We run about 400 machining centres with SK40 spindles, and too many finish cuts are lost to tool holders that run out or slip.
We need an SK40 hydraulic expansion chuck, in which trapped oil grips the tool, for 20 mm end mills, drills and reamers.

1. Spindle side to ISO 7388-1: 7:24 taper, gauge diameter 44.45, taper length 68.4, flange 63.55. Nothing over 50 across from the flange to 35 mm ahead of the gauge plane. Pull stud to ISO 7388-3: M16, pilot 17.
2. Tools have plain 20 h6 shanks, DIN 6535 HA.
3. Hold 150 Nm on an oily shank, and a side force of 1.8 kN acting 50 mm ahead of the nose.
4. Runout at the nose: 0.005 mm at most.
5. Gauge length 90 mm at most. The front 35 mm no more than 50 across. Mass 1.55 kg at most, so that our heaviest tool stays within the fast-change limit.
6. One operator clamps with a standard hex key: 15 Nm and eight turns at most. The grip must last a week in the magazine.
7. Tool length adjustable by at least 8 mm, from the nose before the tool goes in or from the taper end with the tool in place.
8. Coolant at 70 bar to the tool, through the stud or through the flange's two inlets (4 mm, on a 54 mm circle). Our workshop must be able to change over without new parts, apart from the stud.
9. Balance G6.3 at 18,000 rpm.
10. 10,000 clampings without service, among chips and emulsion.
11. 3,000 a year, at a factory cost below 130 euros.
12. The maker is a precision tool-holder shop. Its vacuum furnace is the bottleneck: each chuck may have one high-temperature run. Small pieces can be hardened outside.

## Design

**What 150 Nm asks of the oil**

1. **Grip force.** On an oily shank I count on a friction of 0.1. Then 150 Nm at a radius of 10 mm needs 150 / (0.1 × 0.010) = 150 kN. I aim for 200 kN.

2. **Two bands at 1,100 bar.** The sleeve has two thin bands, each 17 long with a wall of 0.85. The bore is 20.005 and an h6 shank may be 0.013 small, so the play is up to 0.018. Closing it strains the band by 0.0009, or 189 MPa, which takes 189 × 0.85 / 10.4 = 15 MPa of oil pressure. The other 95 MPa grips: 95 × π × 20 × 34 = 203 kN, or about 200 Nm. One band of this length would hold about 100 Nm.

3. **Side force.** The band centres are 13.5 and 33.5 behind the nose face. The front band carries 1.8 × 83.5 / 20 = 7.5 kN and the rear one 5.7 kN. Each is preloaded over its projected area with 95 × 20 × 17 = 32 kN, so neither lets go.

**A sleeve that cannot shift**

4. **Separate sleeve, brazed.** A closed chamber behind a 0.85 wall cannot be cut from inside a 20 bore, so the sleeve is a piece of its own. Sealed with O-rings, it could move by its fitting gap of 0.025 a side and run out by 0.05, ten times the permitted runout. Brazing both end lands fixes it, and the bore is ground afterwards in line with the taper.

5. **H13 and copper.** Copper melts at 1,083 °C, above the hardening temperature of H13 (about 1,030 °C). Body and sleeve are both H13, so one run brazes them, cools to hardening temperature and quenches. Silver filler would melt again during hardening. The single run also serves the cost target.

6. **Relief for the braze.** Oil pushes each end land outward with 110 MPa × 62 mm² = 6.8 kN. Inside its filler groove the front joint is 3.2 long, or 236 mm², so the mean shear is 29 MPa. Tension at the joint's edge matters more. Two recesses in the seat, 29 in diameter and 2.4 wide, lie flush with the chambers' outer ends and take the notch away from that edge. I estimate up to 210 MPa there, against about 350 for a thin copper joint.

7. **Nose 42.** As a tube of 41.1 over 29, the front recess has a hoop stress of about 330 MPa. H13 at 52 HRC yields at about 1,500. A 50 nose would add about 0.19 kg and reach 1.57 kg, over the limit.

**Finding room for the pump**

8. **In the collar, slanted.** Even a 50 nose has only 13.25 of wall round the sleeve. An M10 thread across it leaves 1.6 on either side, so the pump goes into the collar, its axis 14.5 from the chuck's. Level at the height where it opens, the thread would leave no wall to the room behind the shank. Slanted 20 degrees back into the flange it clears that room, with 4.25 of wall to the depth stop's guide, and the gauge length stays at 80.5.

9. **Piston 8, stroke 5.** Compressing 3.6 cm³ of oil takes about 3,600 × 110 / 2,100 = 190 mm³, and play and swelling take about 60. The piston displaces 50.3 × 5 = 251 mm³ in five turns. Once trapped, the oil swells by about 25 mm³ per 10 °C, which shifts the pressure by about 100 bar. A 6 piston would need nearly nine turns. A 10 piston would push back with 8.6 kN and use most of the 15 Nm. The 8 piston takes 5.5 kN, or about 6 Nm on an M10x1 screw.

10. **A fixed end point.** The screw stops on the cone that also leads the seal into the cylinder, so the operator tightens to a stop at 12 Nm. An M5 set screw in its tip pushes the piston. The maker sets the pressure with it, through the key socket.

11. **One fill bore.** A 2 mm drilling runs straight from the flange's back face through the cylinder's end into the rear recess. Two crossing bores would need another high-pressure plug. A 3 mm ball under an M4 screw closes it against 110 × 3.14 = 345 N. The vent in the nose is closed the same way, under a soldered copper cap.

**Tool length and coolant share the middle**

12. **Hollow depth stop.** An M12x1 stop with a 6 mm socket at each end travels 10, between a snap ring and the end of the passage. The stop lets a shank enter 43 to 53 deep. The bands end at 42, so both always have shank behind them. An O-ring holds the setting.

13. **Coolant changeover.** Radial feeds from the gripper groove carry flange coolant to the stop's waist and its cross port. Two small screws stay in these feeds. Seven turns in, their cones shut the feeds for stud coolant. Backed out, they close only the outer mouths.

**Balance**

14. G6.3 at 18,000 rpm allows 3.3 µm × 1,380 g = 4.6 g mm. Two holes of 10 in the collar offset the pump's mouth and the orientation notch.

**Making 3,000 a year**

- Body: turned from bar, milled, drilled, gun-drilled and tapped soft; ground after the furnace. The slanted holes need drill bushes.
- Sleeve: turned, channels milled, bore ground in the body.
- Braze rings: bent copper wire. Vent cap: parted from copper wire.
- Clamping screw, depth stop, coolant screws: 42CrMo4, turned, threaded, socket broached, hardened.
- Piston: 100Cr6, turned, hardened, ground.
- Seal: polyurethane, moulded.
- Bought: set screws, 3 mm balls, O-ring 8 x 1.5, snap ring for a 14 bore, oil.

**Assembly**

1. Wash; spring the rings onto the sleeve and push it into the body.
2. Braze, harden, temper, leak-test.
3. Grind taper and bore in line; hone the cylinder.
4. Close the vent and solder its cap.
5. Snap the seal onto the piston; insert both, then the clamping screw with its set screw.
6. Fill under vacuum; fit ball and closure screw.
7. Clamp a test pin, set the pressure, lock the set screw.
8. Fit the depth stop with its O-ring through the stud seat, then the snap ring and coolant screws.
9. Balance clamped; check grip and runout.

**Check against the brief**

1. Spindle interface: met in size but for one miss: the 49.8 collar's 1.2 fillet passes 50 at the flange; an undercut must replace it. Taper accuracy to be measured.
2. 20 h6 shanks: met, with 0.005 to 0.018 of play.
3. 150 Nm: about 200 Nm by calculation, before losses to cold oil and the bands' stiff ends; these must be worked out, then the grip tested. Side force: met by calculation.
4. Runout: to be tested.
5. Gauge length 80.5 of 90, nose 42 of 50, mass 1.38 of 1.55 kg: met.
6. Five turns of eight: met. Tightening torque set at 12 Nm, to be tested. The thread locks itself; a week's grip depends on the seal and is to be tested.
7. Length setting: 10 mm of travel, from both ends, but a DIN 6535 shank is only 50 long. From 43 to 50 leaves 7 of the 8 asked: missed. The rear band's end and the stop's range must move 1 mm forward. From the taper end the stud comes out, unless its bore passes the key.
8. Both coolant routes: provided; 70 bar to be tested. When open, the coolant screws' tips cover about a quarter of each inlet, so that flow must be measured. A changeover needs fresh thread sealant, and flange coolant needs a solid stud.
9. Balance: to be tested on each chuck, clamped, as clamping moves about 9 g by 4.7 mm, or some 40 g mm; scatter is ground off the flange's front face.
10. 10,000 clampings: to be tested. I estimate peaks of 835 MPa at the band's root and 910 at the fill bore's mouth, a margin below 2 on yield, so a cycle test must precede release, among chips and emulsion, since the clamping screw's mouth has no seal. The braze's fatigue and the stress added by warm oil must be worked out first.
11. Cost: not costed; to be quoted before release. The single furnace run, copper filler, straight fill bore and bought closures serve it.
12. One high-temperature run: met.

One more weakness remains. Clamped empty, the thin bands have nothing behind them and may be bent for good. The chuck must never be tightened without a shank. That stays open: it needs thicker bands, or a warning on the body if the buyer agrees; neither is in the model yet.

design.py (build123d, millimetres) builds the pieces and their assembly, and ends with product, the parts list, where each made piece names the folder of its shop programs. Its other words: bodies: what moves as one, the first standing still; joins: how the copies of a body hold; joints: a tree, each at 0 in the pose drawn; flexible: thin and springy; stops: copies that meet at the end of a range; followers: pushed along until they touch; order: each copy with the way it comes from, and how far; show: about six seconds of the product at work; stands: false if it is held, hung or bolted down; mounted: what a wall, door or bench holds; comes_out: pulls right out; part_of: the larger machine; in_place: wound, tied or threaded where it sits; yearly: how many are made in a year; spec: the ratings, loads, sizes and flows of such a product; fills: oil, gas, sand, potting or vacuum in a vessel, not drawn.

FILE: design.py
"""SK40 hydraulic expansion chuck, bore 20, gauge length 80.5."""
from collections import namedtuple
from math import radians, sqrt, tan

from build123d import *


# Taper and flange: SK40, ISO 7388-1. z runs from the gauge plane to the nose, x toward the deep drive slot
GAUGE_D, TAPER_L, TAPER = 44.45, 68.4, 7 / 24
TAIL_Z, TAIL_D, TAIL_ROUND = -TAPER_L, GAUGE_D - TAPER * TAPER_L, 1
NECK_D, NECK_Z, NECK_FILLET = 43.6, 0.5, 0.8
FLANGE_D, FLANGE_BACK, FLANGE_FRONT, EDGE = 63.55, 3.2, 19.1, 0.5
VEE_Z, VEE_W, VEE_ROOT_D, VEE_ROOT_W, VEE_ANGLE = 11.1, 7.1, 56.25, 3.75, 60
VEE_KNEE_D = FLANGE_D - (VEE_W - VEE_ROOT_W) / tan(radians(VEE_ANGLE / 2))
SLOT_W, SLOT_END_Z, SLOT_CHAMFER, SLOT_FILLET = 16.1, 21, 0.8, 0.5
DEEP_FLOOR, SHALLOW_FLOOR, NOTCH, NOTCH_CHAMFER = 22.8, 25, 18.5, 0.6
SLOT_KNEE, FLARE_FLOOR = sqrt(FLANGE_D**2 - SLOT_W**2) / 2 - SLOT_CHAMFER, SHALLOW_FLOOR + SLOT_CHAMFER

# Seat of the SK40 pull stud, ISO 7388-3
PILOT_D, PILOT_DEPTH, PILOT_MOUTH_D = 17, 8.2, 18.5
STUD_M, STUD_PITCH, STUD_THREAD = 16, 2, 38  # 32 of full thread and the tap's lead

# Collar, under 50 across for the tool changer, and nose
COLLAR_D, COLLAR_Z, SHOULDER_ANGLE, BLEND = 49.8, 37.5, 30, 1.2
NOSE_D, NOSE_Z, TIP_D, TIP_L = 42, 80.5, 40, 9
SHOULDER_Z = COLLAR_Z + (COLLAR_D - NOSE_D) / 2 * tan(radians(SHOULDER_ANGLE))
RING_Z, RING_PITCH, RING_COUNT, RING_R, RING_DEPTH = 61, 3.5, 3, 0.5, 0.25
RING_ZS = [RING_Z + i * RING_PITCH for i in range(RING_COUNT)]

# Tool bore for a 20 h6 shank, DIN 6535 HA, with 0.005 to 0.018 of play when released
BORE_D, INSERTION = 20.005, 53
FLOOR_Z = NOSE_Z - INSERTION
SEAT_D, SLEEVE_L, RUN_OUT_D, FLOOR_CHAMFER = 23.5, 48, 20.2, 1
SEAT_Z = NOSE_Z - SLEEVE_L
LEAD_ANGLE, DRILL_POINT = 30, 118
LEAD = 1 / tan(radians(LEAD_ANGLE))  # length of a lead-in cone per mm of radius
POINT = 1 / tan(radians(DRILL_POINT / 2))  # likewise of a drill's point

# Expansion sleeve, from its rear end; it presses the smallest shank with 200 kN: 200 Nm if oily, 300 Nm if degreased
OIL_BAR = 1100
SLEEVE_D, BAND_D, BAND_L, BAND_ZS, BAND_FILLET = SEAT_D - 0.05, 21.7, 17, (6, 26), 0.5
CHANNEL_W, CHANNEL_DEPTH, CHANNEL_COUNT = 3, 0.8, 2
BRAZE_WIRE, BRAZE_ARC, BRAZE_GROOVE_W, BRAZE_GROOVE_DEPTH, BRAZE_ZS = 0.6, 355, 0.8, 0.75, (1.5, 46.6)
BRAZE_GROOVE_D = SLEEVE_D - 2 * BRAZE_GROOVE_DEPTH
DRAIN_W, DRAIN_DEPTH, DRAIN_LEAD, DRAIN_TURNS = 0.8, 0.15, 7.5, 6
DRAIN_END_D, DRAIN_END_W, DRAIN_END_Z = 20.5, 1.4, DRAIN_TURNS * DRAIN_LEAD
BREAK, GRINDING_STOCK = 0.3, 0.15
NOSE_STOCK = 0.45  # holds the seat's lead-in for sleeve and rings, and is ground off after brazing

# A recess in the seat, flush with the outer end of each chamber, takes the notch away from the edge of the braze
RECESS_D, RECESS_W, RECESS_FILLET = 29, 2.4, 0.8
RECESS_ZS = (SEAT_Z + BAND_ZS[0], SEAT_Z + BAND_ZS[1] + BAND_L - RECESS_W)

# Pressure cylinder: the stroke displaces 250 mm3 of the 3.6 cm3 of oil. It slants back into the flange, clear of the tool bore.
# Depths count from the floor of its mouth
CYLINDER_OFFSET, MOUTH_D, MOUTH_FLOOR = 14.5, 10.5, 12
CYLINDER_Z, CYLINDER_SLANT, CYLINDER_TURN = 19.2, 20, -3
CLAMP_M, CLAMP_PITCH, CLAMP_THREAD, CLAMP_DRILLED = 10, 1, 12.5, 14
CYLINDER_D, CYLINDER_DEPTH, CONE_D, STROKE = 8, 26.5, 8.8, 5
CLAMP = Plane(Rot(Z=CYLINDER_TURN) * Pos(-CYLINDER_OFFSET, 0, CYLINDER_Z) * Rot(X=90 - CYLINDER_SLANT) * Pos(Z=MOUTH_FLOOR))

# Clamping screw, for a 5 key of ISO 2936; its cone stops on the cylinder's lead-in, its thread three pitches short of the tap's tip
SCREW_L, SCREW_THREAD, DOG_D, DOG_TIP_D, THREAD_CHAMFER = 14.5, 9.5, 8.6, 7.6, 0.7
SCREW_HEX, SOCKET_DEPTH, SOCKET_DRILLED = 5.1, 4.5, 5.5
SCREW_SUNK = CLAMP_DRILLED + (CONE_D - DOG_TIP_D) / 2 * LEAD - STROKE - SCREW_L
# A set screw in its tip pushes the piston; through the socket, the maker sets the pressure at the stop with it, 240 bar a turn
ADJUSTER_M, ADJUSTER_PITCH, ADJUSTER_L, ADJUSTER_OUT = 5, 0.8, 8, 0.7
PISTON_SUNK = SCREW_SUNK + SCREW_L + ADJUSTER_OUT

# Piston and seal
PISTON_D, PISTON_L, PAD_D, PAD_H = CYLINDER_D - 0.03, 6, 4, 0.4
STEM_D, STEM_FILLET, GLAND_L, BUTTON_D, BUTTON_L = 5, 0.5, 3, 6.4, 1
SEAL_D, SEAL_END_D, SEAL_L, SEAL_BAND = 8.7, 7, 2.4, 0.8

# One straight fill bore runs from the flange's back through the cylinder's end into the rear recess.
# A set screw presses a ball onto it, and another onto the vent
Tap = namedtuple("Tap", "m pitch thread drilled")
OIL_D, BALL_D, SMALL_SCREW_L = 2, 3, 4
FILL_TAP, FILL_DEPTH, FILL_CIRCLE, FILL_ANGLE, FILL_SLANT = Tap(4, 0.7, 5.7, 6.8), 38.5, 50, 131, 16
FILL = Plane(Rot(Z=FILL_ANGLE) * Pos(FILL_CIRCLE / 2, 0, FLANGE_BACK) * Rot(Y=180 - FILL_SLANT))
VENT_Z, CAP_SEAT_D, CAP_SEAT_DEPTH = 50, 4.5, 1.1
CAP_D, CAP_T = CAP_SEAT_D - 0.1, 1
VENT_TAP, VENT_DEPTH = Tap(4, 0.7, 6.8, 7.9), 10
VENT = Plane((NOSE_D / 2, 0, VENT_Z), x_dir=(0, 1, 0), z_dir=(1, 0, 0))

# Coolant through the flange, form AF; turned in, the screws seat their cones on the feeds and shut it off for form AD
INLET_D, INLET_CIRCLE, INLET_ANGLES = 4, 54, (-70, 110)
INLET_SLANT, INLET_MOUTH, INLET_DEPTH = 45, 4.5, 10.5
FEED_TAP, FEED_D, FEED_DEPTH, FEED_SUNK = Tap(4, 0.5, 9.2, 10), 3, 23.5, 0.5
VALVE_L, VALVE_THREAD, NEEDLE_D, NEEDLE_TIP_D = 6.4, 4, 3.4, 2.4
VALVE_HEX, VALVE_SOCKET, VALVE_DRILLED = 2.05, 2, 2.5  # for a 2 key of ISO 2936
INLETS = [Plane(Rot(Z=a) * Pos(INLET_CIRCLE / 2, 0, FLANGE_BACK) * Rot(Y=180 - INLET_SLANT)) for a in INLET_ANGLES]
FEEDS = [Plane(Rot(Z=a) * Pos(VEE_ROOT_D / 2, 0, VEE_Z) * Rot(Y=90)) for a in INLET_ANGLES]

# Depth stop, from its rear end, for a 6 key of ISO 2936 at either end; an O-ring holds its setting and keeps the coolant inside it.
# It goes in through the stud seat; its flange travels between a snap ring and the end of the passage
STOP_M, STOP_PITCH, STOP_L, STOP_TRAVEL, STOP_HEX, STOP_SOCKET = 12, 1, 50, 10, 6.1, 8
STOP_FLANGE_D, STOP_FLANGE_L, RELIEF_D, RELIEF_W = 13.8, 2.5, 10.4, 2
WAIST_D, WAIST_Z, HEAD_Z, PORT_D, PORT_Z = 9, 19.5, 36, 4, 29
O_RING_D, CORD, O_RING_GROOVE_W, O_RING_Z = 8, 1.5, 2, 38.2
GUIDE_D, GUIDE_DEPTH, STOP_TAPPED = 10.5, 14, 19
SNAP_WIRE, SNAP_ARC, SNAP_GROOVE_W = 1, 310, 1.1  # ring and groove for a 14 bore, DIN 7993 B
PASSAGE_D, HEAD_D, STOP_Z = STUD_M - STUD_PITCH, GUIDE_D - 0.1, FLOOR_Z - STOP_L
PASSAGE_END_Z = STOP_Z + STOP_FLANGE_L + STOP_TRAVEL
SNAP_Z = STOP_Z + BREAK + (PASSAGE_D - STOP_FLANGE_D) / 2 - SNAP_WIRE / sqrt(2)

# Two holes in the collar balance the cylinder's mouth and the notch
BALANCE_D, BALANCE_DEPTH, BALANCE_ANGLES = 10, 4.9, (45, 85)
BALANCE_Z = 26.5
BALANCERS = [Plane(Rot(Z=a) * Pos(COLLAR_D / 2, 0, BALANCE_Z) * Rot(Y=90)) for a in BALANCE_ANGLES]


def drilling(d, depth, point=POINT, above=0):
    """The room that a drill leaves below z = 0."""
    with BuildPart() as hole:
        with BuildSketch(Plane.XZ):
            Polygon((0, above), (0, -depth - d / 2 * point), (d / 2, -depth), (d / 2, above), align=None)
        revolve(axis=Axis.Z)
    return hole.part


def tapped(tap, hole_d, depth, above=0):
    """The room of a thread, its core hole and the passage that goes on from there."""
    core = tap.m - tap.pitch
    with BuildPart() as hole:
        with BuildSketch(Plane.XZ):
            Polygon(half_section(
                (0, above), (0, -depth - hole_d / 2 * POINT), (hole_d, -depth), (hole_d, -seat_depth(tap, hole_d)),
                (core, -tap.drilled), (core, -tap.thread), (tap.m, -tap.thread), (tap.m, above)), align=None)
        revolve(axis=Axis.Z)
    return hole.part


def socket(across_flats, depth, drilled):
    """The room of a hexagon socket and of its pilot hole."""
    with BuildPart() as room:
        with BuildSketch():
            RegularPolygon(across_flats / 2, 6, major_radius=False)
        extrude(amount=-depth)
    return [drilling(across_flats, drilled), room.part]


def corners(sketch, *places):
    return [sketch.vertices().sort_by_distance((d / 2, z, 0))[0] for d, z in places]


def half_section(*points):
    """A polygon of (diameter, z) corners."""
    return [(d / 2, z) for d, z in points]


def seat_depth(tap, hole_d):
    """Depth of the edge of the passage under a tapped hole, on which a ball or a cone sits."""
    return tap.drilled + (tap.m - tap.pitch - hole_d) / 2 * POINT


def make_body():
    with BuildPart() as body:
        with BuildSketch(Plane.XZ) as outside:
            Polygon(half_section(
                (0, TAIL_Z), (TAIL_D, TAIL_Z), (GAUGE_D, 0), (NECK_D, NECK_Z), (NECK_D, FLANGE_BACK),
                (FLANGE_D, FLANGE_BACK), (FLANGE_D, FLANGE_FRONT), (COLLAR_D, FLANGE_FRONT), (COLLAR_D, COLLAR_Z),
                (NOSE_D, SHOULDER_Z), (NOSE_D, NOSE_Z - TIP_L), (TIP_D, NOSE_Z), (0, NOSE_Z)), align=None)
            fillet(corners(outside, (TAIL_D, TAIL_Z)), TAIL_ROUND)
            fillet(corners(outside, (NECK_D, FLANGE_BACK)), NECK_FILLET)
            fillet(corners(outside, (COLLAR_D, FLANGE_FRONT), (NOSE_D, SHOULDER_Z)), BLEND)
            fillet(corners(outside, (COLLAR_D, COLLAR_Z), (TIP_D, NOSE_Z)), EDGE)
            chamfer(corners(outside, (FLANGE_D, FLANGE_BACK), (FLANGE_D, FLANGE_FRONT)), EDGE)
        revolve(axis=Axis.Z)

        # Gripper groove, and the rings on the nose
        with BuildSketch(Plane.XZ):
            with Locations((0, VEE_Z)):
                flank = half_section((VEE_ROOT_D, VEE_ROOT_W / 2), (VEE_KNEE_D, VEE_ROOT_W / 2), (FLANGE_D, VEE_W / 2))
                Polygon([(r, -z) for r, z in flank] + flank[::-1], align=None)
            with Locations([(NOSE_D / 2 - RING_DEPTH + RING_R, z) for z in RING_ZS]):
                Circle(RING_R)
        revolve(axis=Axis.Z, mode=Mode.SUBTRACT)

        # Stud seat and central passage
        with Locations(Plane((0, 0, TAIL_Z), z_dir=(0, 0, -1))):
            CounterSinkHole(PILOT_D / 2, PILOT_MOUTH_D / 2, PILOT_DEPTH, 2 * LEAD_ANGLE)
            Hole(STUD_M / 2, STUD_THREAD)
            Hole(PASSAGE_D / 2, PASSAGE_END_Z - TAIL_Z)

        # Sleeve seat with its recesses, and room for the shank's end
        with Locations((0, 0, NOSE_Z)):
            Hole(SEAT_D / 2, SLEEVE_L)
            fillet(body.edges(Select.LAST).filter_by(GeomType.CIRCLE).sort_by(Axis.Z)[0], EDGE)
            Hole(RUN_OUT_D / 2, INSERTION)
        chamfer(body.edges().filter_by_position(Axis.Z, FLOOR_Z - EDGE, FLOOR_Z + EDGE).sort_by(SortBy.LENGTH)[-1], FLOOR_CHAMFER)
        with BuildSketch(Plane.XZ):
            with Locations([(RECESS_D / 2, z) for z in RECESS_ZS]):
                RectangleRounded(RECESS_D - SEAT_D, RECESS_W, RECESS_FILLET, align=(Align.MAX, Align.MIN))
        revolve(axis=Axis.Z, mode=Mode.SUBTRACT)

        # Thread, lead-in and guide of the depth stop, and the groove of its snap ring
        with Locations(Plane((0, 0, PASSAGE_END_Z), z_dir=(0, 0, -1))):
            Hole(STOP_M / 2, STOP_TAPPED)
            add(drilling(STOP_M - STOP_PITCH, FLOOR_Z - GUIDE_DEPTH - PASSAGE_END_Z, LEAD), mode=Mode.SUBTRACT)
            Hole(GUIDE_D / 2)
        with Locations((0, 0, SNAP_Z + (SNAP_GROOVE_W - SNAP_WIRE) / 2)):
            Cylinder((PASSAGE_D + SNAP_WIRE) / 2, SNAP_GROOVE_W, mode=Mode.SUBTRACT)

        # Drive slots, the deep one running out into the collar, with chamfered lips and front edges
        for side, floor in ((1, DEEP_FLOOR), (-1, SHALLOW_FLOOR)):
            plane = Plane((side * floor, 0, 0), x_dir=(0, 0, 1), z_dir=(side, 0, 0))
            with BuildPart(mode=Mode.SUBTRACT) as slot:
                with BuildSketch(plane):
                    SlotCenterToCenter(2 * SLOT_END_Z, SLOT_W)
                extrude(amount=SLOT_W)
                fillet(slot.edges().group_by(plane.location.z_axis)[0], SLOT_FILLET)
            with BuildSketch():
                lip = [(side * (SLOT_KNEE + rise), SLOT_W / 2 + rise) for rise in (0, SLOT_CHAMFER)]
                Polygon([(x, -y) for x, y in lip] + lip[::-1], align=None)
            extrude(amount=SLOT_END_Z, dir=(0, 0, 1), mode=Mode.SUBTRACT)
            with BuildSketch(plane.offset(FLARE_FLOOR - floor)):
                flare = [(FLANGE_FRONT - SLOT_CHAMFER + rise, SLOT_W / 2 + rise) for rise in (0, SLOT_CHAMFER)]
                Polygon([(z, -y) for z, y in flare] + flare[::-1], align=None)
            extrude(amount=SLOT_W, mode=Mode.SUBTRACT)

        # Orientation notch
        with BuildSketch(Plane.YZ.offset(-NOTCH)):
            Polygon((-FLANGE_D / 2, FLANGE_BACK), (NOTCH_CHAMFER - NOTCH, FLANGE_BACK), (-NOTCH, FLANGE_BACK + NOTCH_CHAMFER),
                    (-NOTCH, FLANGE_FRONT - NOTCH_CHAMFER), (2 * NOTCH_CHAMFER - NOTCH, FLANGE_FRONT + NOTCH_CHAMFER),
                    (-FLANGE_D / 2, FLANGE_FRONT + NOTCH_CHAMFER), align=None)
        extrude(amount=-NOTCH, mode=Mode.SUBTRACT)

        # Pressure cylinder
        with BuildSketch(CLAMP):
            Circle(MOUTH_D / 2)
        extrude(amount=COLLAR_D / 2, mode=Mode.SUBTRACT)
        chamfer(body.edges(Select.LAST).filter_by(GeomType.BSPLINE), BREAK)
        with Locations(CLAMP):
            Hole(CLAMP_M / 2, CLAMP_THREAD)
            Hole((CLAMP_M - CLAMP_PITCH) / 2, CLAMP_DRILLED)
            add(drilling(CYLINDER_D, CYLINDER_DEPTH), mode=Mode.SUBTRACT)
            add(drilling(CONE_D, CLAMP_DRILLED, LEAD), mode=Mode.SUBTRACT)

        # Fill bore and vent
        with Locations(FILL):
            add(tapped(FILL_TAP, OIL_D, FILL_DEPTH, above=FILL_TAP.m / 2), mode=Mode.SUBTRACT)
        with Locations(VENT):
            Hole(CAP_SEAT_D / 2, CAP_SEAT_DEPTH)
            add(tapped(VENT_TAP, OIL_D, VENT_DEPTH), mode=Mode.SUBTRACT)

        # Coolant inlets, necked before they meet the feeds from the groove to the central passage
        with Locations(INLETS):
            add([drilling(INLET_D, INLET_MOUTH, above=INLET_D), drilling(FEED_D, INLET_DEPTH)], mode=Mode.SUBTRACT)
        with Locations(FEEDS):
            add(tapped(FEED_TAP, FEED_D, FEED_DEPTH, above=FEED_TAP.m), mode=Mode.SUBTRACT)

        with Locations(BALANCERS):
            add(drilling(BALANCE_D, BALANCE_DEPTH), mode=Mode.SUBTRACT)
    return body.part


def make_sleeve():
    with BuildPart() as sleeve:
        with BuildSketch(Plane.XZ) as wall:
            Polygon(half_section((BORE_D, 0), (SLEEVE_D, 0), (SLEEVE_D, SLEEVE_L), (BORE_D, SLEEVE_L)), align=None)
            chamfer(corners(wall, (SLEEVE_D, 0), (BORE_D, SLEEVE_L)), EDGE)
            # Two oil chambers leave the thin bands that grip
            with Locations([(BAND_D / 2, z) for z in BAND_ZS]):
                RectangleRounded(BAND_L, BAND_L, BAND_FILLET, align=Align.MIN, mode=Mode.SUBTRACT)
            with Locations([(BRAZE_GROOVE_D / 2, z) for z in BRAZE_ZS]):
                Rectangle(BRAZE_GROOVE_DEPTH, BRAZE_GROOVE_W, align=(Align.MIN, Align.CENTER), mode=Mode.SUBTRACT)
            with Locations((BORE_D / 2, DRAIN_END_Z)):
                Rectangle(DRAIN_END_D - BORE_D, DRAIN_END_W, mode=Mode.SUBTRACT)
        revolve(axis=Axis.Z)
        # Channels across the middle land join the chambers
        with BuildSketch(Plane.XY.offset(BAND_ZS[0] + BAND_L / 2)):
            with PolarLocations(SLEEVE_D / 2, CHANNEL_COUNT):
                Rectangle(2 * CHANNEL_DEPTH, CHANNEL_W)
        extrude(amount=BAND_ZS[1] - BAND_ZS[0], mode=Mode.SUBTRACT)
        # A spiral groove drains oily residue from the gripping surface
        for turn in range(DRAIN_TURNS + 1):
            start = (turn - 1) * DRAIN_LEAD
            with BuildLine() as path:
                Helix(DRAIN_LEAD, DRAIN_LEAD, BORE_D / 2, center=(0, 0, start))
            with BuildSketch(Plane.XZ):
                with Locations((BORE_D / 2, start)):
                    Rectangle(2 * DRAIN_DEPTH, DRAIN_W)
            sweep(path=path.line, is_frenet=True, mode=Mode.SUBTRACT)
    return sleeve.part


def make_braze_ring():
    with BuildPart() as ring:
        with BuildSketch(Plane.XZ):
            with Locations(((BRAZE_GROOVE_D + BRAZE_WIRE) / 2, 0)):
                Circle(BRAZE_WIRE / 2)
        revolve(axis=Axis.Z, revolution_arc=BRAZE_ARC)
    return ring.part


def make_clamping_screw():
    with BuildPart() as screw:
        with BuildSketch(Plane.XZ) as outline:
            Polygon(half_section(
                (0, 0), (0, -SCREW_L), (DOG_TIP_D, -SCREW_L), (DOG_D, (DOG_D - DOG_TIP_D) / 2 * LEAD - SCREW_L),
                (DOG_D, -SCREW_THREAD), (CLAMP_M, THREAD_CHAMFER - SCREW_THREAD), (CLAMP_M, 0)), align=None)
            chamfer(corners(outline, (CLAMP_M, 0)), THREAD_CHAMFER)
        revolve(axis=Axis.Z)
        add(socket(SCREW_HEX, SOCKET_DEPTH, SOCKET_DRILLED), mode=Mode.SUBTRACT)
        Hole(ADJUSTER_M / 2)
    return screw.part


def make_coolant_screw():
    with BuildPart() as screw:
        step = (FEED_TAP.m - NEEDLE_D) / 2
        with BuildSketch(Plane.XZ) as outline:
            Polygon(half_section(
                (0, 0), (0, -VALVE_L), (NEEDLE_D, -VALVE_L), (NEEDLE_D, -VALVE_THREAD), (FEED_TAP.m, step - VALVE_THREAD),
                (FEED_TAP.m, 0)), align=None)
            chamfer(corners(outline, (NEEDLE_D, -VALVE_L)), (NEEDLE_D - NEEDLE_TIP_D) / 2)
            chamfer(corners(outline, (FEED_TAP.m, 0)), BREAK)
        revolve(axis=Axis.Z)
        add(socket(VALVE_HEX, VALVE_SOCKET, VALVE_DRILLED), mode=Mode.SUBTRACT)
    return screw.part


def make_piston():
    with BuildPart() as piston:
        stem_end = -PISTON_L - GLAND_L
        with BuildSketch(Plane.XZ) as outline:
            Polygon(half_section(
                (0, 0), (0, stem_end - BUTTON_L), (BUTTON_D, stem_end - BUTTON_L), (BUTTON_D, stem_end), (STEM_D, stem_end),
                (STEM_D, -PISTON_L), (PISTON_D, -PISTON_L), (PISTON_D, -PAD_H), (PAD_D, -PAD_H), (PAD_D, 0)), align=None)
            chamfer(corners(outline, (BUTTON_D, stem_end - BUTTON_L), (PISTON_D, -PAD_H)), BREAK)
            fillet(corners(outline, (STEM_D, stem_end), (STEM_D, -PISTON_L)), STEM_FILLET)
        revolve(axis=Axis.Z)
    return piston.part


def make_seal():
    """At its free size: the cylinder squeezes the band."""
    with BuildPart() as seal:
        with BuildSketch(Plane.XZ) as outline:
            side = half_section((STEM_D, SEAL_L / 2), (SEAL_END_D, SEAL_L / 2), (SEAL_D, SEAL_BAND / 2))
            Polygon([(r, -z) for r, z in side] + side[::-1], align=None)
            fillet(outline.vertices().group_by(Axis.X)[0], STEM_FILLET)
        revolve(axis=Axis.Z)
    return seal.part


def make_depth_stop():
    with BuildPart() as stop:
        relief_end = STOP_FLANGE_L + RELIEF_W
        with BuildSketch(Plane.XZ) as outline:
            Polygon(half_section(
                (STOP_HEX, 0), (STOP_FLANGE_D, 0), (STOP_FLANGE_D, STOP_FLANGE_L), (RELIEF_D, STOP_FLANGE_L), (RELIEF_D, relief_end),
                (STOP_M, relief_end), (STOP_M, WAIST_Z - (STOP_M - WAIST_D) / 2), (WAIST_D, WAIST_Z), (WAIST_D, HEAD_Z),
                (HEAD_D, HEAD_Z), (HEAD_D, STOP_L), (STOP_HEX, STOP_L)), align=None)
            chamfer(corners(outline, (HEAD_D, STOP_L)), EDGE)
            chamfer(corners(outline, (STOP_FLANGE_D, 0)), BREAK)
            with Locations((O_RING_D / 2, O_RING_Z)):
                Rectangle(CORD, O_RING_GROOVE_W, align=(Align.MIN, Align.CENTER), mode=Mode.SUBTRACT)
        revolve(axis=Axis.Z)
        with BuildSketch(Plane.XY, Plane.XY.offset(STOP_L - STOP_SOCKET)):
            RegularPolygon(STOP_HEX / 2, 6, major_radius=False)
        extrude(amount=STOP_SOCKET, mode=Mode.SUBTRACT)
        # Coolant from the flange flows round the waist and in through this port
        with Locations(Plane.YZ.shift_origin((0, 0, PORT_Z))):
            Hole(PORT_D / 2)
    return stop.part


def make_o_ring():
    with BuildPart() as ring:
        Torus((O_RING_D + CORD) / 2, CORD / 2)
    return ring.part


def make_snap_ring():
    with BuildPart() as ring:
        with BuildSketch(Plane.XZ):
            with Locations((PASSAGE_D / 2, 0)):
                Circle(SNAP_WIRE / 2)
        revolve(axis=Axis.Z, revolution_arc=SNAP_ARC)
    return ring.part


def make_vent_cap():
    with BuildPart() as cap:
        with BuildSketch():
            Circle(CAP_D / 2)
        extrude(amount=CAP_T)
    return cap.part


def make_set_screw(m, length):
    """ISO 4026, flat point."""
    with BuildPart() as screw:
        Cylinder(m / 2, length, align=(Align.CENTER, Align.CENTER, Align.MAX))
        chamfer(screw.edges().filter_by(GeomType.CIRCLE), m / 10)
        with BuildSketch():
            RegularPolygon(m / 4, 6, major_radius=False)
        extrude(amount=-0.4 * length, mode=Mode.SUBTRACT)
    return screw.part


def make_ball(d):
    with BuildPart() as ball:
        Sphere(d / 2)
    return ball.part


ROLL = 55
POSE = Pos(Z=FLANGE_D / 2) * Rot(X=-ROLL) * Rot(Y=90)
FILL_BALL_DEPTH, VENT_BALL_DEPTH = (seat_depth(tap, OIL_D) - sqrt(BALL_D**2 - OIL_D**2) / 2 for tap in (FILL_TAP, VENT_TAP))
CLAMPED, CLAMP_OUT = 360 * STROKE / CLAMP_PITCH, -360 * (SCREW_L + MOUTH_FLOOR) / CLAMP_PITCH
STOP_FORWARD = 360 * STOP_TRAVEL / STOP_PITCH
SHUT = round(360 * (seat_depth(FEED_TAP, FEED_D) + (FEED_D - NEEDLE_TIP_D) / 2 - VALVE_L - FEED_SUNK) / FEED_TAP.pitch)
FEED_OUT = -round(360 * (2 * FEED_SUNK + VALVE_L) / FEED_TAP.pitch)


def sunk(mouth, depth=0):
    """The place at a depth in one of the body's holes."""
    return POSE * mouth.location * Pos(Z=-depth)


def at(mouth, depth=0):
    return list(sunk(mouth, depth).position)


def on_axis(z):
    return list((POSE * Pos(Z=z)).position)


def inward(mouth):
    return list(-sunk(mouth).z_axis.direction)


def outward(mouth):
    return list(sunk(mouth).z_axis.direction)


if __name__ == "__main__":
    braze_ring, small_screw = make_braze_ring(), make_set_screw(VENT_TAP.m, SMALL_SCREW_L)
    ball, coolant_screw = make_ball(BALL_D), make_coolant_screw()
    assembly = Compound(children=[
        POSE * make_body(),  # Body-1
        POSE * Pos(Z=SEAT_Z) * make_sleeve(),  # Expansion sleeve-1
        *[POSE * Pos(Z=SEAT_Z + z) * braze_ring for z in BRAZE_ZS],  # Braze ring
        sunk(CLAMP, SCREW_SUNK) * make_clamping_screw(),  # Clamping screw-1
        sunk(CLAMP, PISTON_SUNK - ADJUSTER_L) * make_set_screw(ADJUSTER_M, ADJUSTER_L),  # Adjusting screw-1
        sunk(CLAMP, PISTON_SUNK) * make_piston(),  # Piston-1
        sunk(CLAMP, PISTON_SUNK + PISTON_L + SEAL_L / 2) * make_seal(),  # Piston seal-1
        sunk(FILL, FILL_BALL_DEPTH) * ball,  # Closure ball-1
        sunk(FILL, FILL_BALL_DEPTH - BALL_D / 2 - SMALL_SCREW_L) * small_screw,  # Closure screw-1
        sunk(VENT, VENT_BALL_DEPTH) * ball,  # Vent ball-1
        sunk(VENT, VENT_BALL_DEPTH - BALL_D / 2 - SMALL_SCREW_L) * small_screw,  # Vent screw-1
        sunk(VENT, CAP_SEAT_DEPTH) * make_vent_cap(),  # Vent cap-1
        POSE * Pos(Z=STOP_Z) * make_depth_stop(),  # Depth stop-1
        POSE * Pos(Z=STOP_Z + O_RING_Z) * make_o_ring(),  # Stop O-ring-1
        POSE * Pos(Z=SNAP_Z) * make_snap_ring(),  # Snap ring-1
        *[sunk(feed, FEED_SUNK) * coolant_screw for feed in FEEDS],  # Coolant screw
    ])

product = {
    "name": "SK40 hydraulic expansion chuck",
    "yearly": 3000,
    "part_of": "machining centre",
    "pieces": {
        "Body": {"folder": "body", "material": "tool steel H13", "finish": "polished steel", "threads": [
            {"male": False, "d": CLAMP_M, "pitch": CLAMP_PITCH, "from": CLAMP.origin, "to": CLAMP.offset(-CLAMP_THREAD).origin},
            {"male": False, "d": STOP_M, "pitch": STOP_PITCH, "from": [0, 0, PASSAGE_END_Z], "to": [0, 0, PASSAGE_END_Z + STOP_TAPPED]},
            *[{"male": False, "d": FEED_TAP.m, "pitch": FEED_TAP.pitch, "from": feed.origin, "to": feed.offset(-FEED_TAP.thread).origin}
              for feed in FEEDS],
            {"male": False, "d": STUD_M, "pitch": STUD_PITCH, "from": [0, 0, TAIL_Z + PILOT_DEPTH], "to": [0, 0, TAIL_Z + STUD_THREAD]}]},
        "Expansion sleeve": {"folder": "sleeve", "material": "tool steel H13", "finish": "polished steel"},  # its bands bow in by 0.01; drawn rigid
        "Braze ring": {"folder": "braze_ring", "material": "copper", "finish": "copper"},  # melts into the gap; drawn as laid in
        "Clamping screw": {"folder": "clamping_screw", "material": "alloy steel 42CrMo4", "finish": "steel", "threads": [
            {"male": True, "d": CLAMP_M, "pitch": CLAMP_PITCH, "from": [0, 0, 0], "to": [0, 0, -SCREW_THREAD]}]},
        "Adjusting screw": {"bought": "ISO4026 M5x8", "finish": "blackened steel"},  # set with thread locker, its socket then filled with resin
        "Piston": {"folder": "piston", "material": "bearing steel 100Cr6", "finish": "steel"},
        "Piston seal": {"folder": "seal", "material": "rubber PU", "finish": "black rubber"},
        "Depth stop": {"folder": "depth_stop", "material": "alloy steel 42CrMo4", "finish": "blackened steel", "threads": [
            {"male": True, "d": STOP_M, "pitch": STOP_PITCH, "from": [0, 0, STOP_FLANGE_L + RELIEF_W], "to": [0, 0, WAIST_Z]}]},
        "Stop O-ring": {"bought": f"ORING {O_RING_D}x{CORD}", "material": "rubber FKM"},
        "Snap ring": {"bought": "round wire snap ring DIN 7993 B14", "material": "spring steel", "finish": "blackened steel", "flexible": True},
        "Vent cap": {"folder": "vent_cap", "material": "copper", "finish": "copper"},
        "Closure ball": {"bought": f"BALL {BALL_D}"},
        "Closure screw": {"bought": "ISO4026 M4x4", "finish": "blackened steel"},  # set with thread locker, its socket then filled with resin
        "Vent ball": {"bought": f"BALL {BALL_D}"},
        "Vent screw": {"bought": "ISO4026 M4x4", "finish": "blackened steel"},
        # Open, it stands in unbroken thread, sealed and locked by thread sealant that is renewed at a changeover
        "Coolant screw": {"folder": "coolant_screw", "material": "alloy steel 42CrMo4", "finish": "blackened steel", "threads": [
            {"male": True, "d": FEED_TAP.m, "pitch": FEED_TAP.pitch, "from": [0, 0, 0], "to": [0, 0, -VALVE_THREAD]}]},
    },
    "bodies": {"chuck": ["Body-1"], "screw": ["Clamping screw-1", "Adjusting screw-1"], "piston": ["Piston-1", "Piston seal-1"],
               "stop": ["Depth stop-1", "Stop O-ring-1"], "valve 1": ["Coolant screw-1"], "valve 2": ["Coolant screw-2"]},
    "joins": [["Expansion sleeve-1", "Body-1", "braze"],  # in a vacuum furnace
              ["Braze ring-1", "Expansion sleeve-1", "braze"], ["Braze ring-2", "Expansion sleeve-1", "braze"],
              ["Vent cap-1", "Body-1", "solder"],  # soft solder; the ball under it bears the pressure
              ["Piston seal-1", "Piston-1", "snap"]],  # stretched over the button into its gland
    # Five turns clamp, and ten set the depth. Backed out, the clamping screw leaves its thread after five more;
    # its range goes on until it is clear of its bore
    "joints": [
        {"name": "clamp", "type": "screw", "on": "chuck", "moves": "screw", "at": at(CLAMP), "axis": inward(CLAMP),
         "pitch": CLAMP_PITCH, "range": [CLAMP_OUT, CLAMPED], "comes_out": True},
        {"name": "stroke", "type": "slide", "on": "chuck", "moves": "piston", "at": at(CLAMP, CLAMP_DRILLED),
         "axis": inward(CLAMP), "range": [0, STROKE]},
        {"name": "depth", "type": "screw", "on": "chuck", "moves": "stop", "at": on_axis(FLOOR_Z), "axis": [1, 0, 0],
         "pitch": STOP_PITCH, "range": [0, STOP_FORWARD]},
        *[{"name": f"coolant {n}", "type": "screw", "on": "chuck", "moves": f"valve {n}", "at": at(feed),
           "axis": inward(feed), "pitch": FEED_TAP.pitch, "range": [FEED_OUT, SHUT], "comes_out": True}
          for n, feed in enumerate(FEEDS, 1)]],
    "followers": [{"joint": "stroke", "between": ["Piston-1", "Adjusting screw-1"], "toward": -1}],  # the oil returns it as far as it expands
    "stops": [{"joint": "clamp", "at": CLAMPED, "between": ["Clamping screw-1", "Body-1"]},
              {"joint": "depth", "at": 0, "between": ["Depth stop-1", "Snap ring-1"]},
              {"joint": "depth", "at": STOP_FORWARD, "between": ["Depth stop-1", "Body-1"]},
              *[{"joint": f"coolant {n}", "at": SHUT, "between": [f"Coolant screw-{n}", "Body-1"]} for n in (1, 2)]],
    "order": [
        {"group": "sleeve", "steps": [{"put": ["Expansion sleeve-1"]}, {"put": ["Braze ring-1", "Braze ring-2"], "in_place": "opened"}]},
        {"put": ["Body-1"]},
        {"put": ["@sleeve"], "from": [1, 0, 0], "travel": 50},  # then brazed, hardened and ground as one
        *[{"put": [copy], "from": outward(VENT), "travel": 20} for copy in ("Vent ball-1", "Vent screw-1", "Vent cap-1")],
        {"group": "plunger", "steps": [{"put": ["Piston-1"]}, {"put": ["Piston seal-1"], "from": inward(CLAMP), "travel": 8}]},
        {"group": "screw", "steps": [{"put": ["Clamping screw-1"]}, {"put": ["Adjusting screw-1"], "from": inward(CLAMP), "travel": 10}]},
        *[{"put": [copy], "from": outward(CLAMP), "travel": 40} for copy in ("@plunger", "@screw")],
        *[{"put": [copy], "from": outward(FILL), "travel": 25} for copy in ("Closure ball-1", "Closure screw-1")],  # after the vacuum fill
        {"group": "stop", "steps": [{"put": ["Depth stop-1"]}, {"put": ["Stop O-ring-1"], "in_place": "opened"}]},  # stretched on
        {"put": ["@stop"], "from": [-1, 0, 0], "travel": 100},
        {"put": ["Snap ring-1"], "from": [-1, 0, 0], "travel": 50},  # squeezed, through a tube in the stud's thread
        *[{"put": [f"Coolant screw-{n}"], "from": outward(feed), "travel": 12} for n, feed in enumerate(FEEDS, 1)]],
    "show": [{"move": {"depth": STOP_FORWARD}, "seconds": 1.5}, {"move": {"clamp": CLAMPED}, "seconds": 2},
             {"move": {"clamp": 0}, "seconds": 1.5}, {"move": {"depth": 0}, "seconds": 1}],
    "fills": [{"in": "Body-1", "of": "mineral oil", "litres": 0.0036}],  # in its drillings and round the sleeve
    "stands": False, "mounted": ["Body-1"],  # in the spindle, or in a tool rack
    "spec": {
        "size": [TAPER_L + NOSE_Z, FLANGE_D, FLANGE_D], "grams": 1380,
        "mates": [["Body-1", "SK40 holder"], ["Body-1", "SK40 stud seat"], ["Expansion sleeve-1", "bore 20 for an h6 shank"]],
        "work": [{"drive": "clamp", "by": "hand", "out": "stroke", "travel": STROKE, "newtons": 5500, "rated": 12000}],
        "loads": [{"in": "Body-1", "bar": OIL_BAR}, {"joint": "clamp", "newton_metres": 12},
                  {"on": "Body-1", "newtons": 12000, "way": [-1, 0, 0], "at": on_axis(TAIL_Z + STUD_THREAD / 2)},
                  {"on": "Expansion sleeve-1", "newtons": 2000, "way": [0, 0, -1], "at": on_axis(NOSE_Z)}],
        "flows": [{"of": "mineral oil", "bar": OIL_BAR, "in": at(CLAMP, CYLINDER_DEPTH), "out": at(VENT, (NOSE_D - SEAT_D) / 2)},
                  {"of": "coolant", "bar": 80, "in": on_axis(TAIL_Z + 2), "out": on_axis(NOSE_Z - 2), "bore": 6,
                   "open": {"coolant 1": SHUT, "coolant 2": SHUT}},
                  *[{"of": "coolant", "bar": 80, "in": at(inlet, 2.5), "out": on_axis(NOSE_Z - 2), "bore": 3,
                     "open": {f"coolant {n}": 0}, "shut": {f"coolant {n}": SHUT}} for n, inlet in enumerate(INLETS, 1)]]},
}
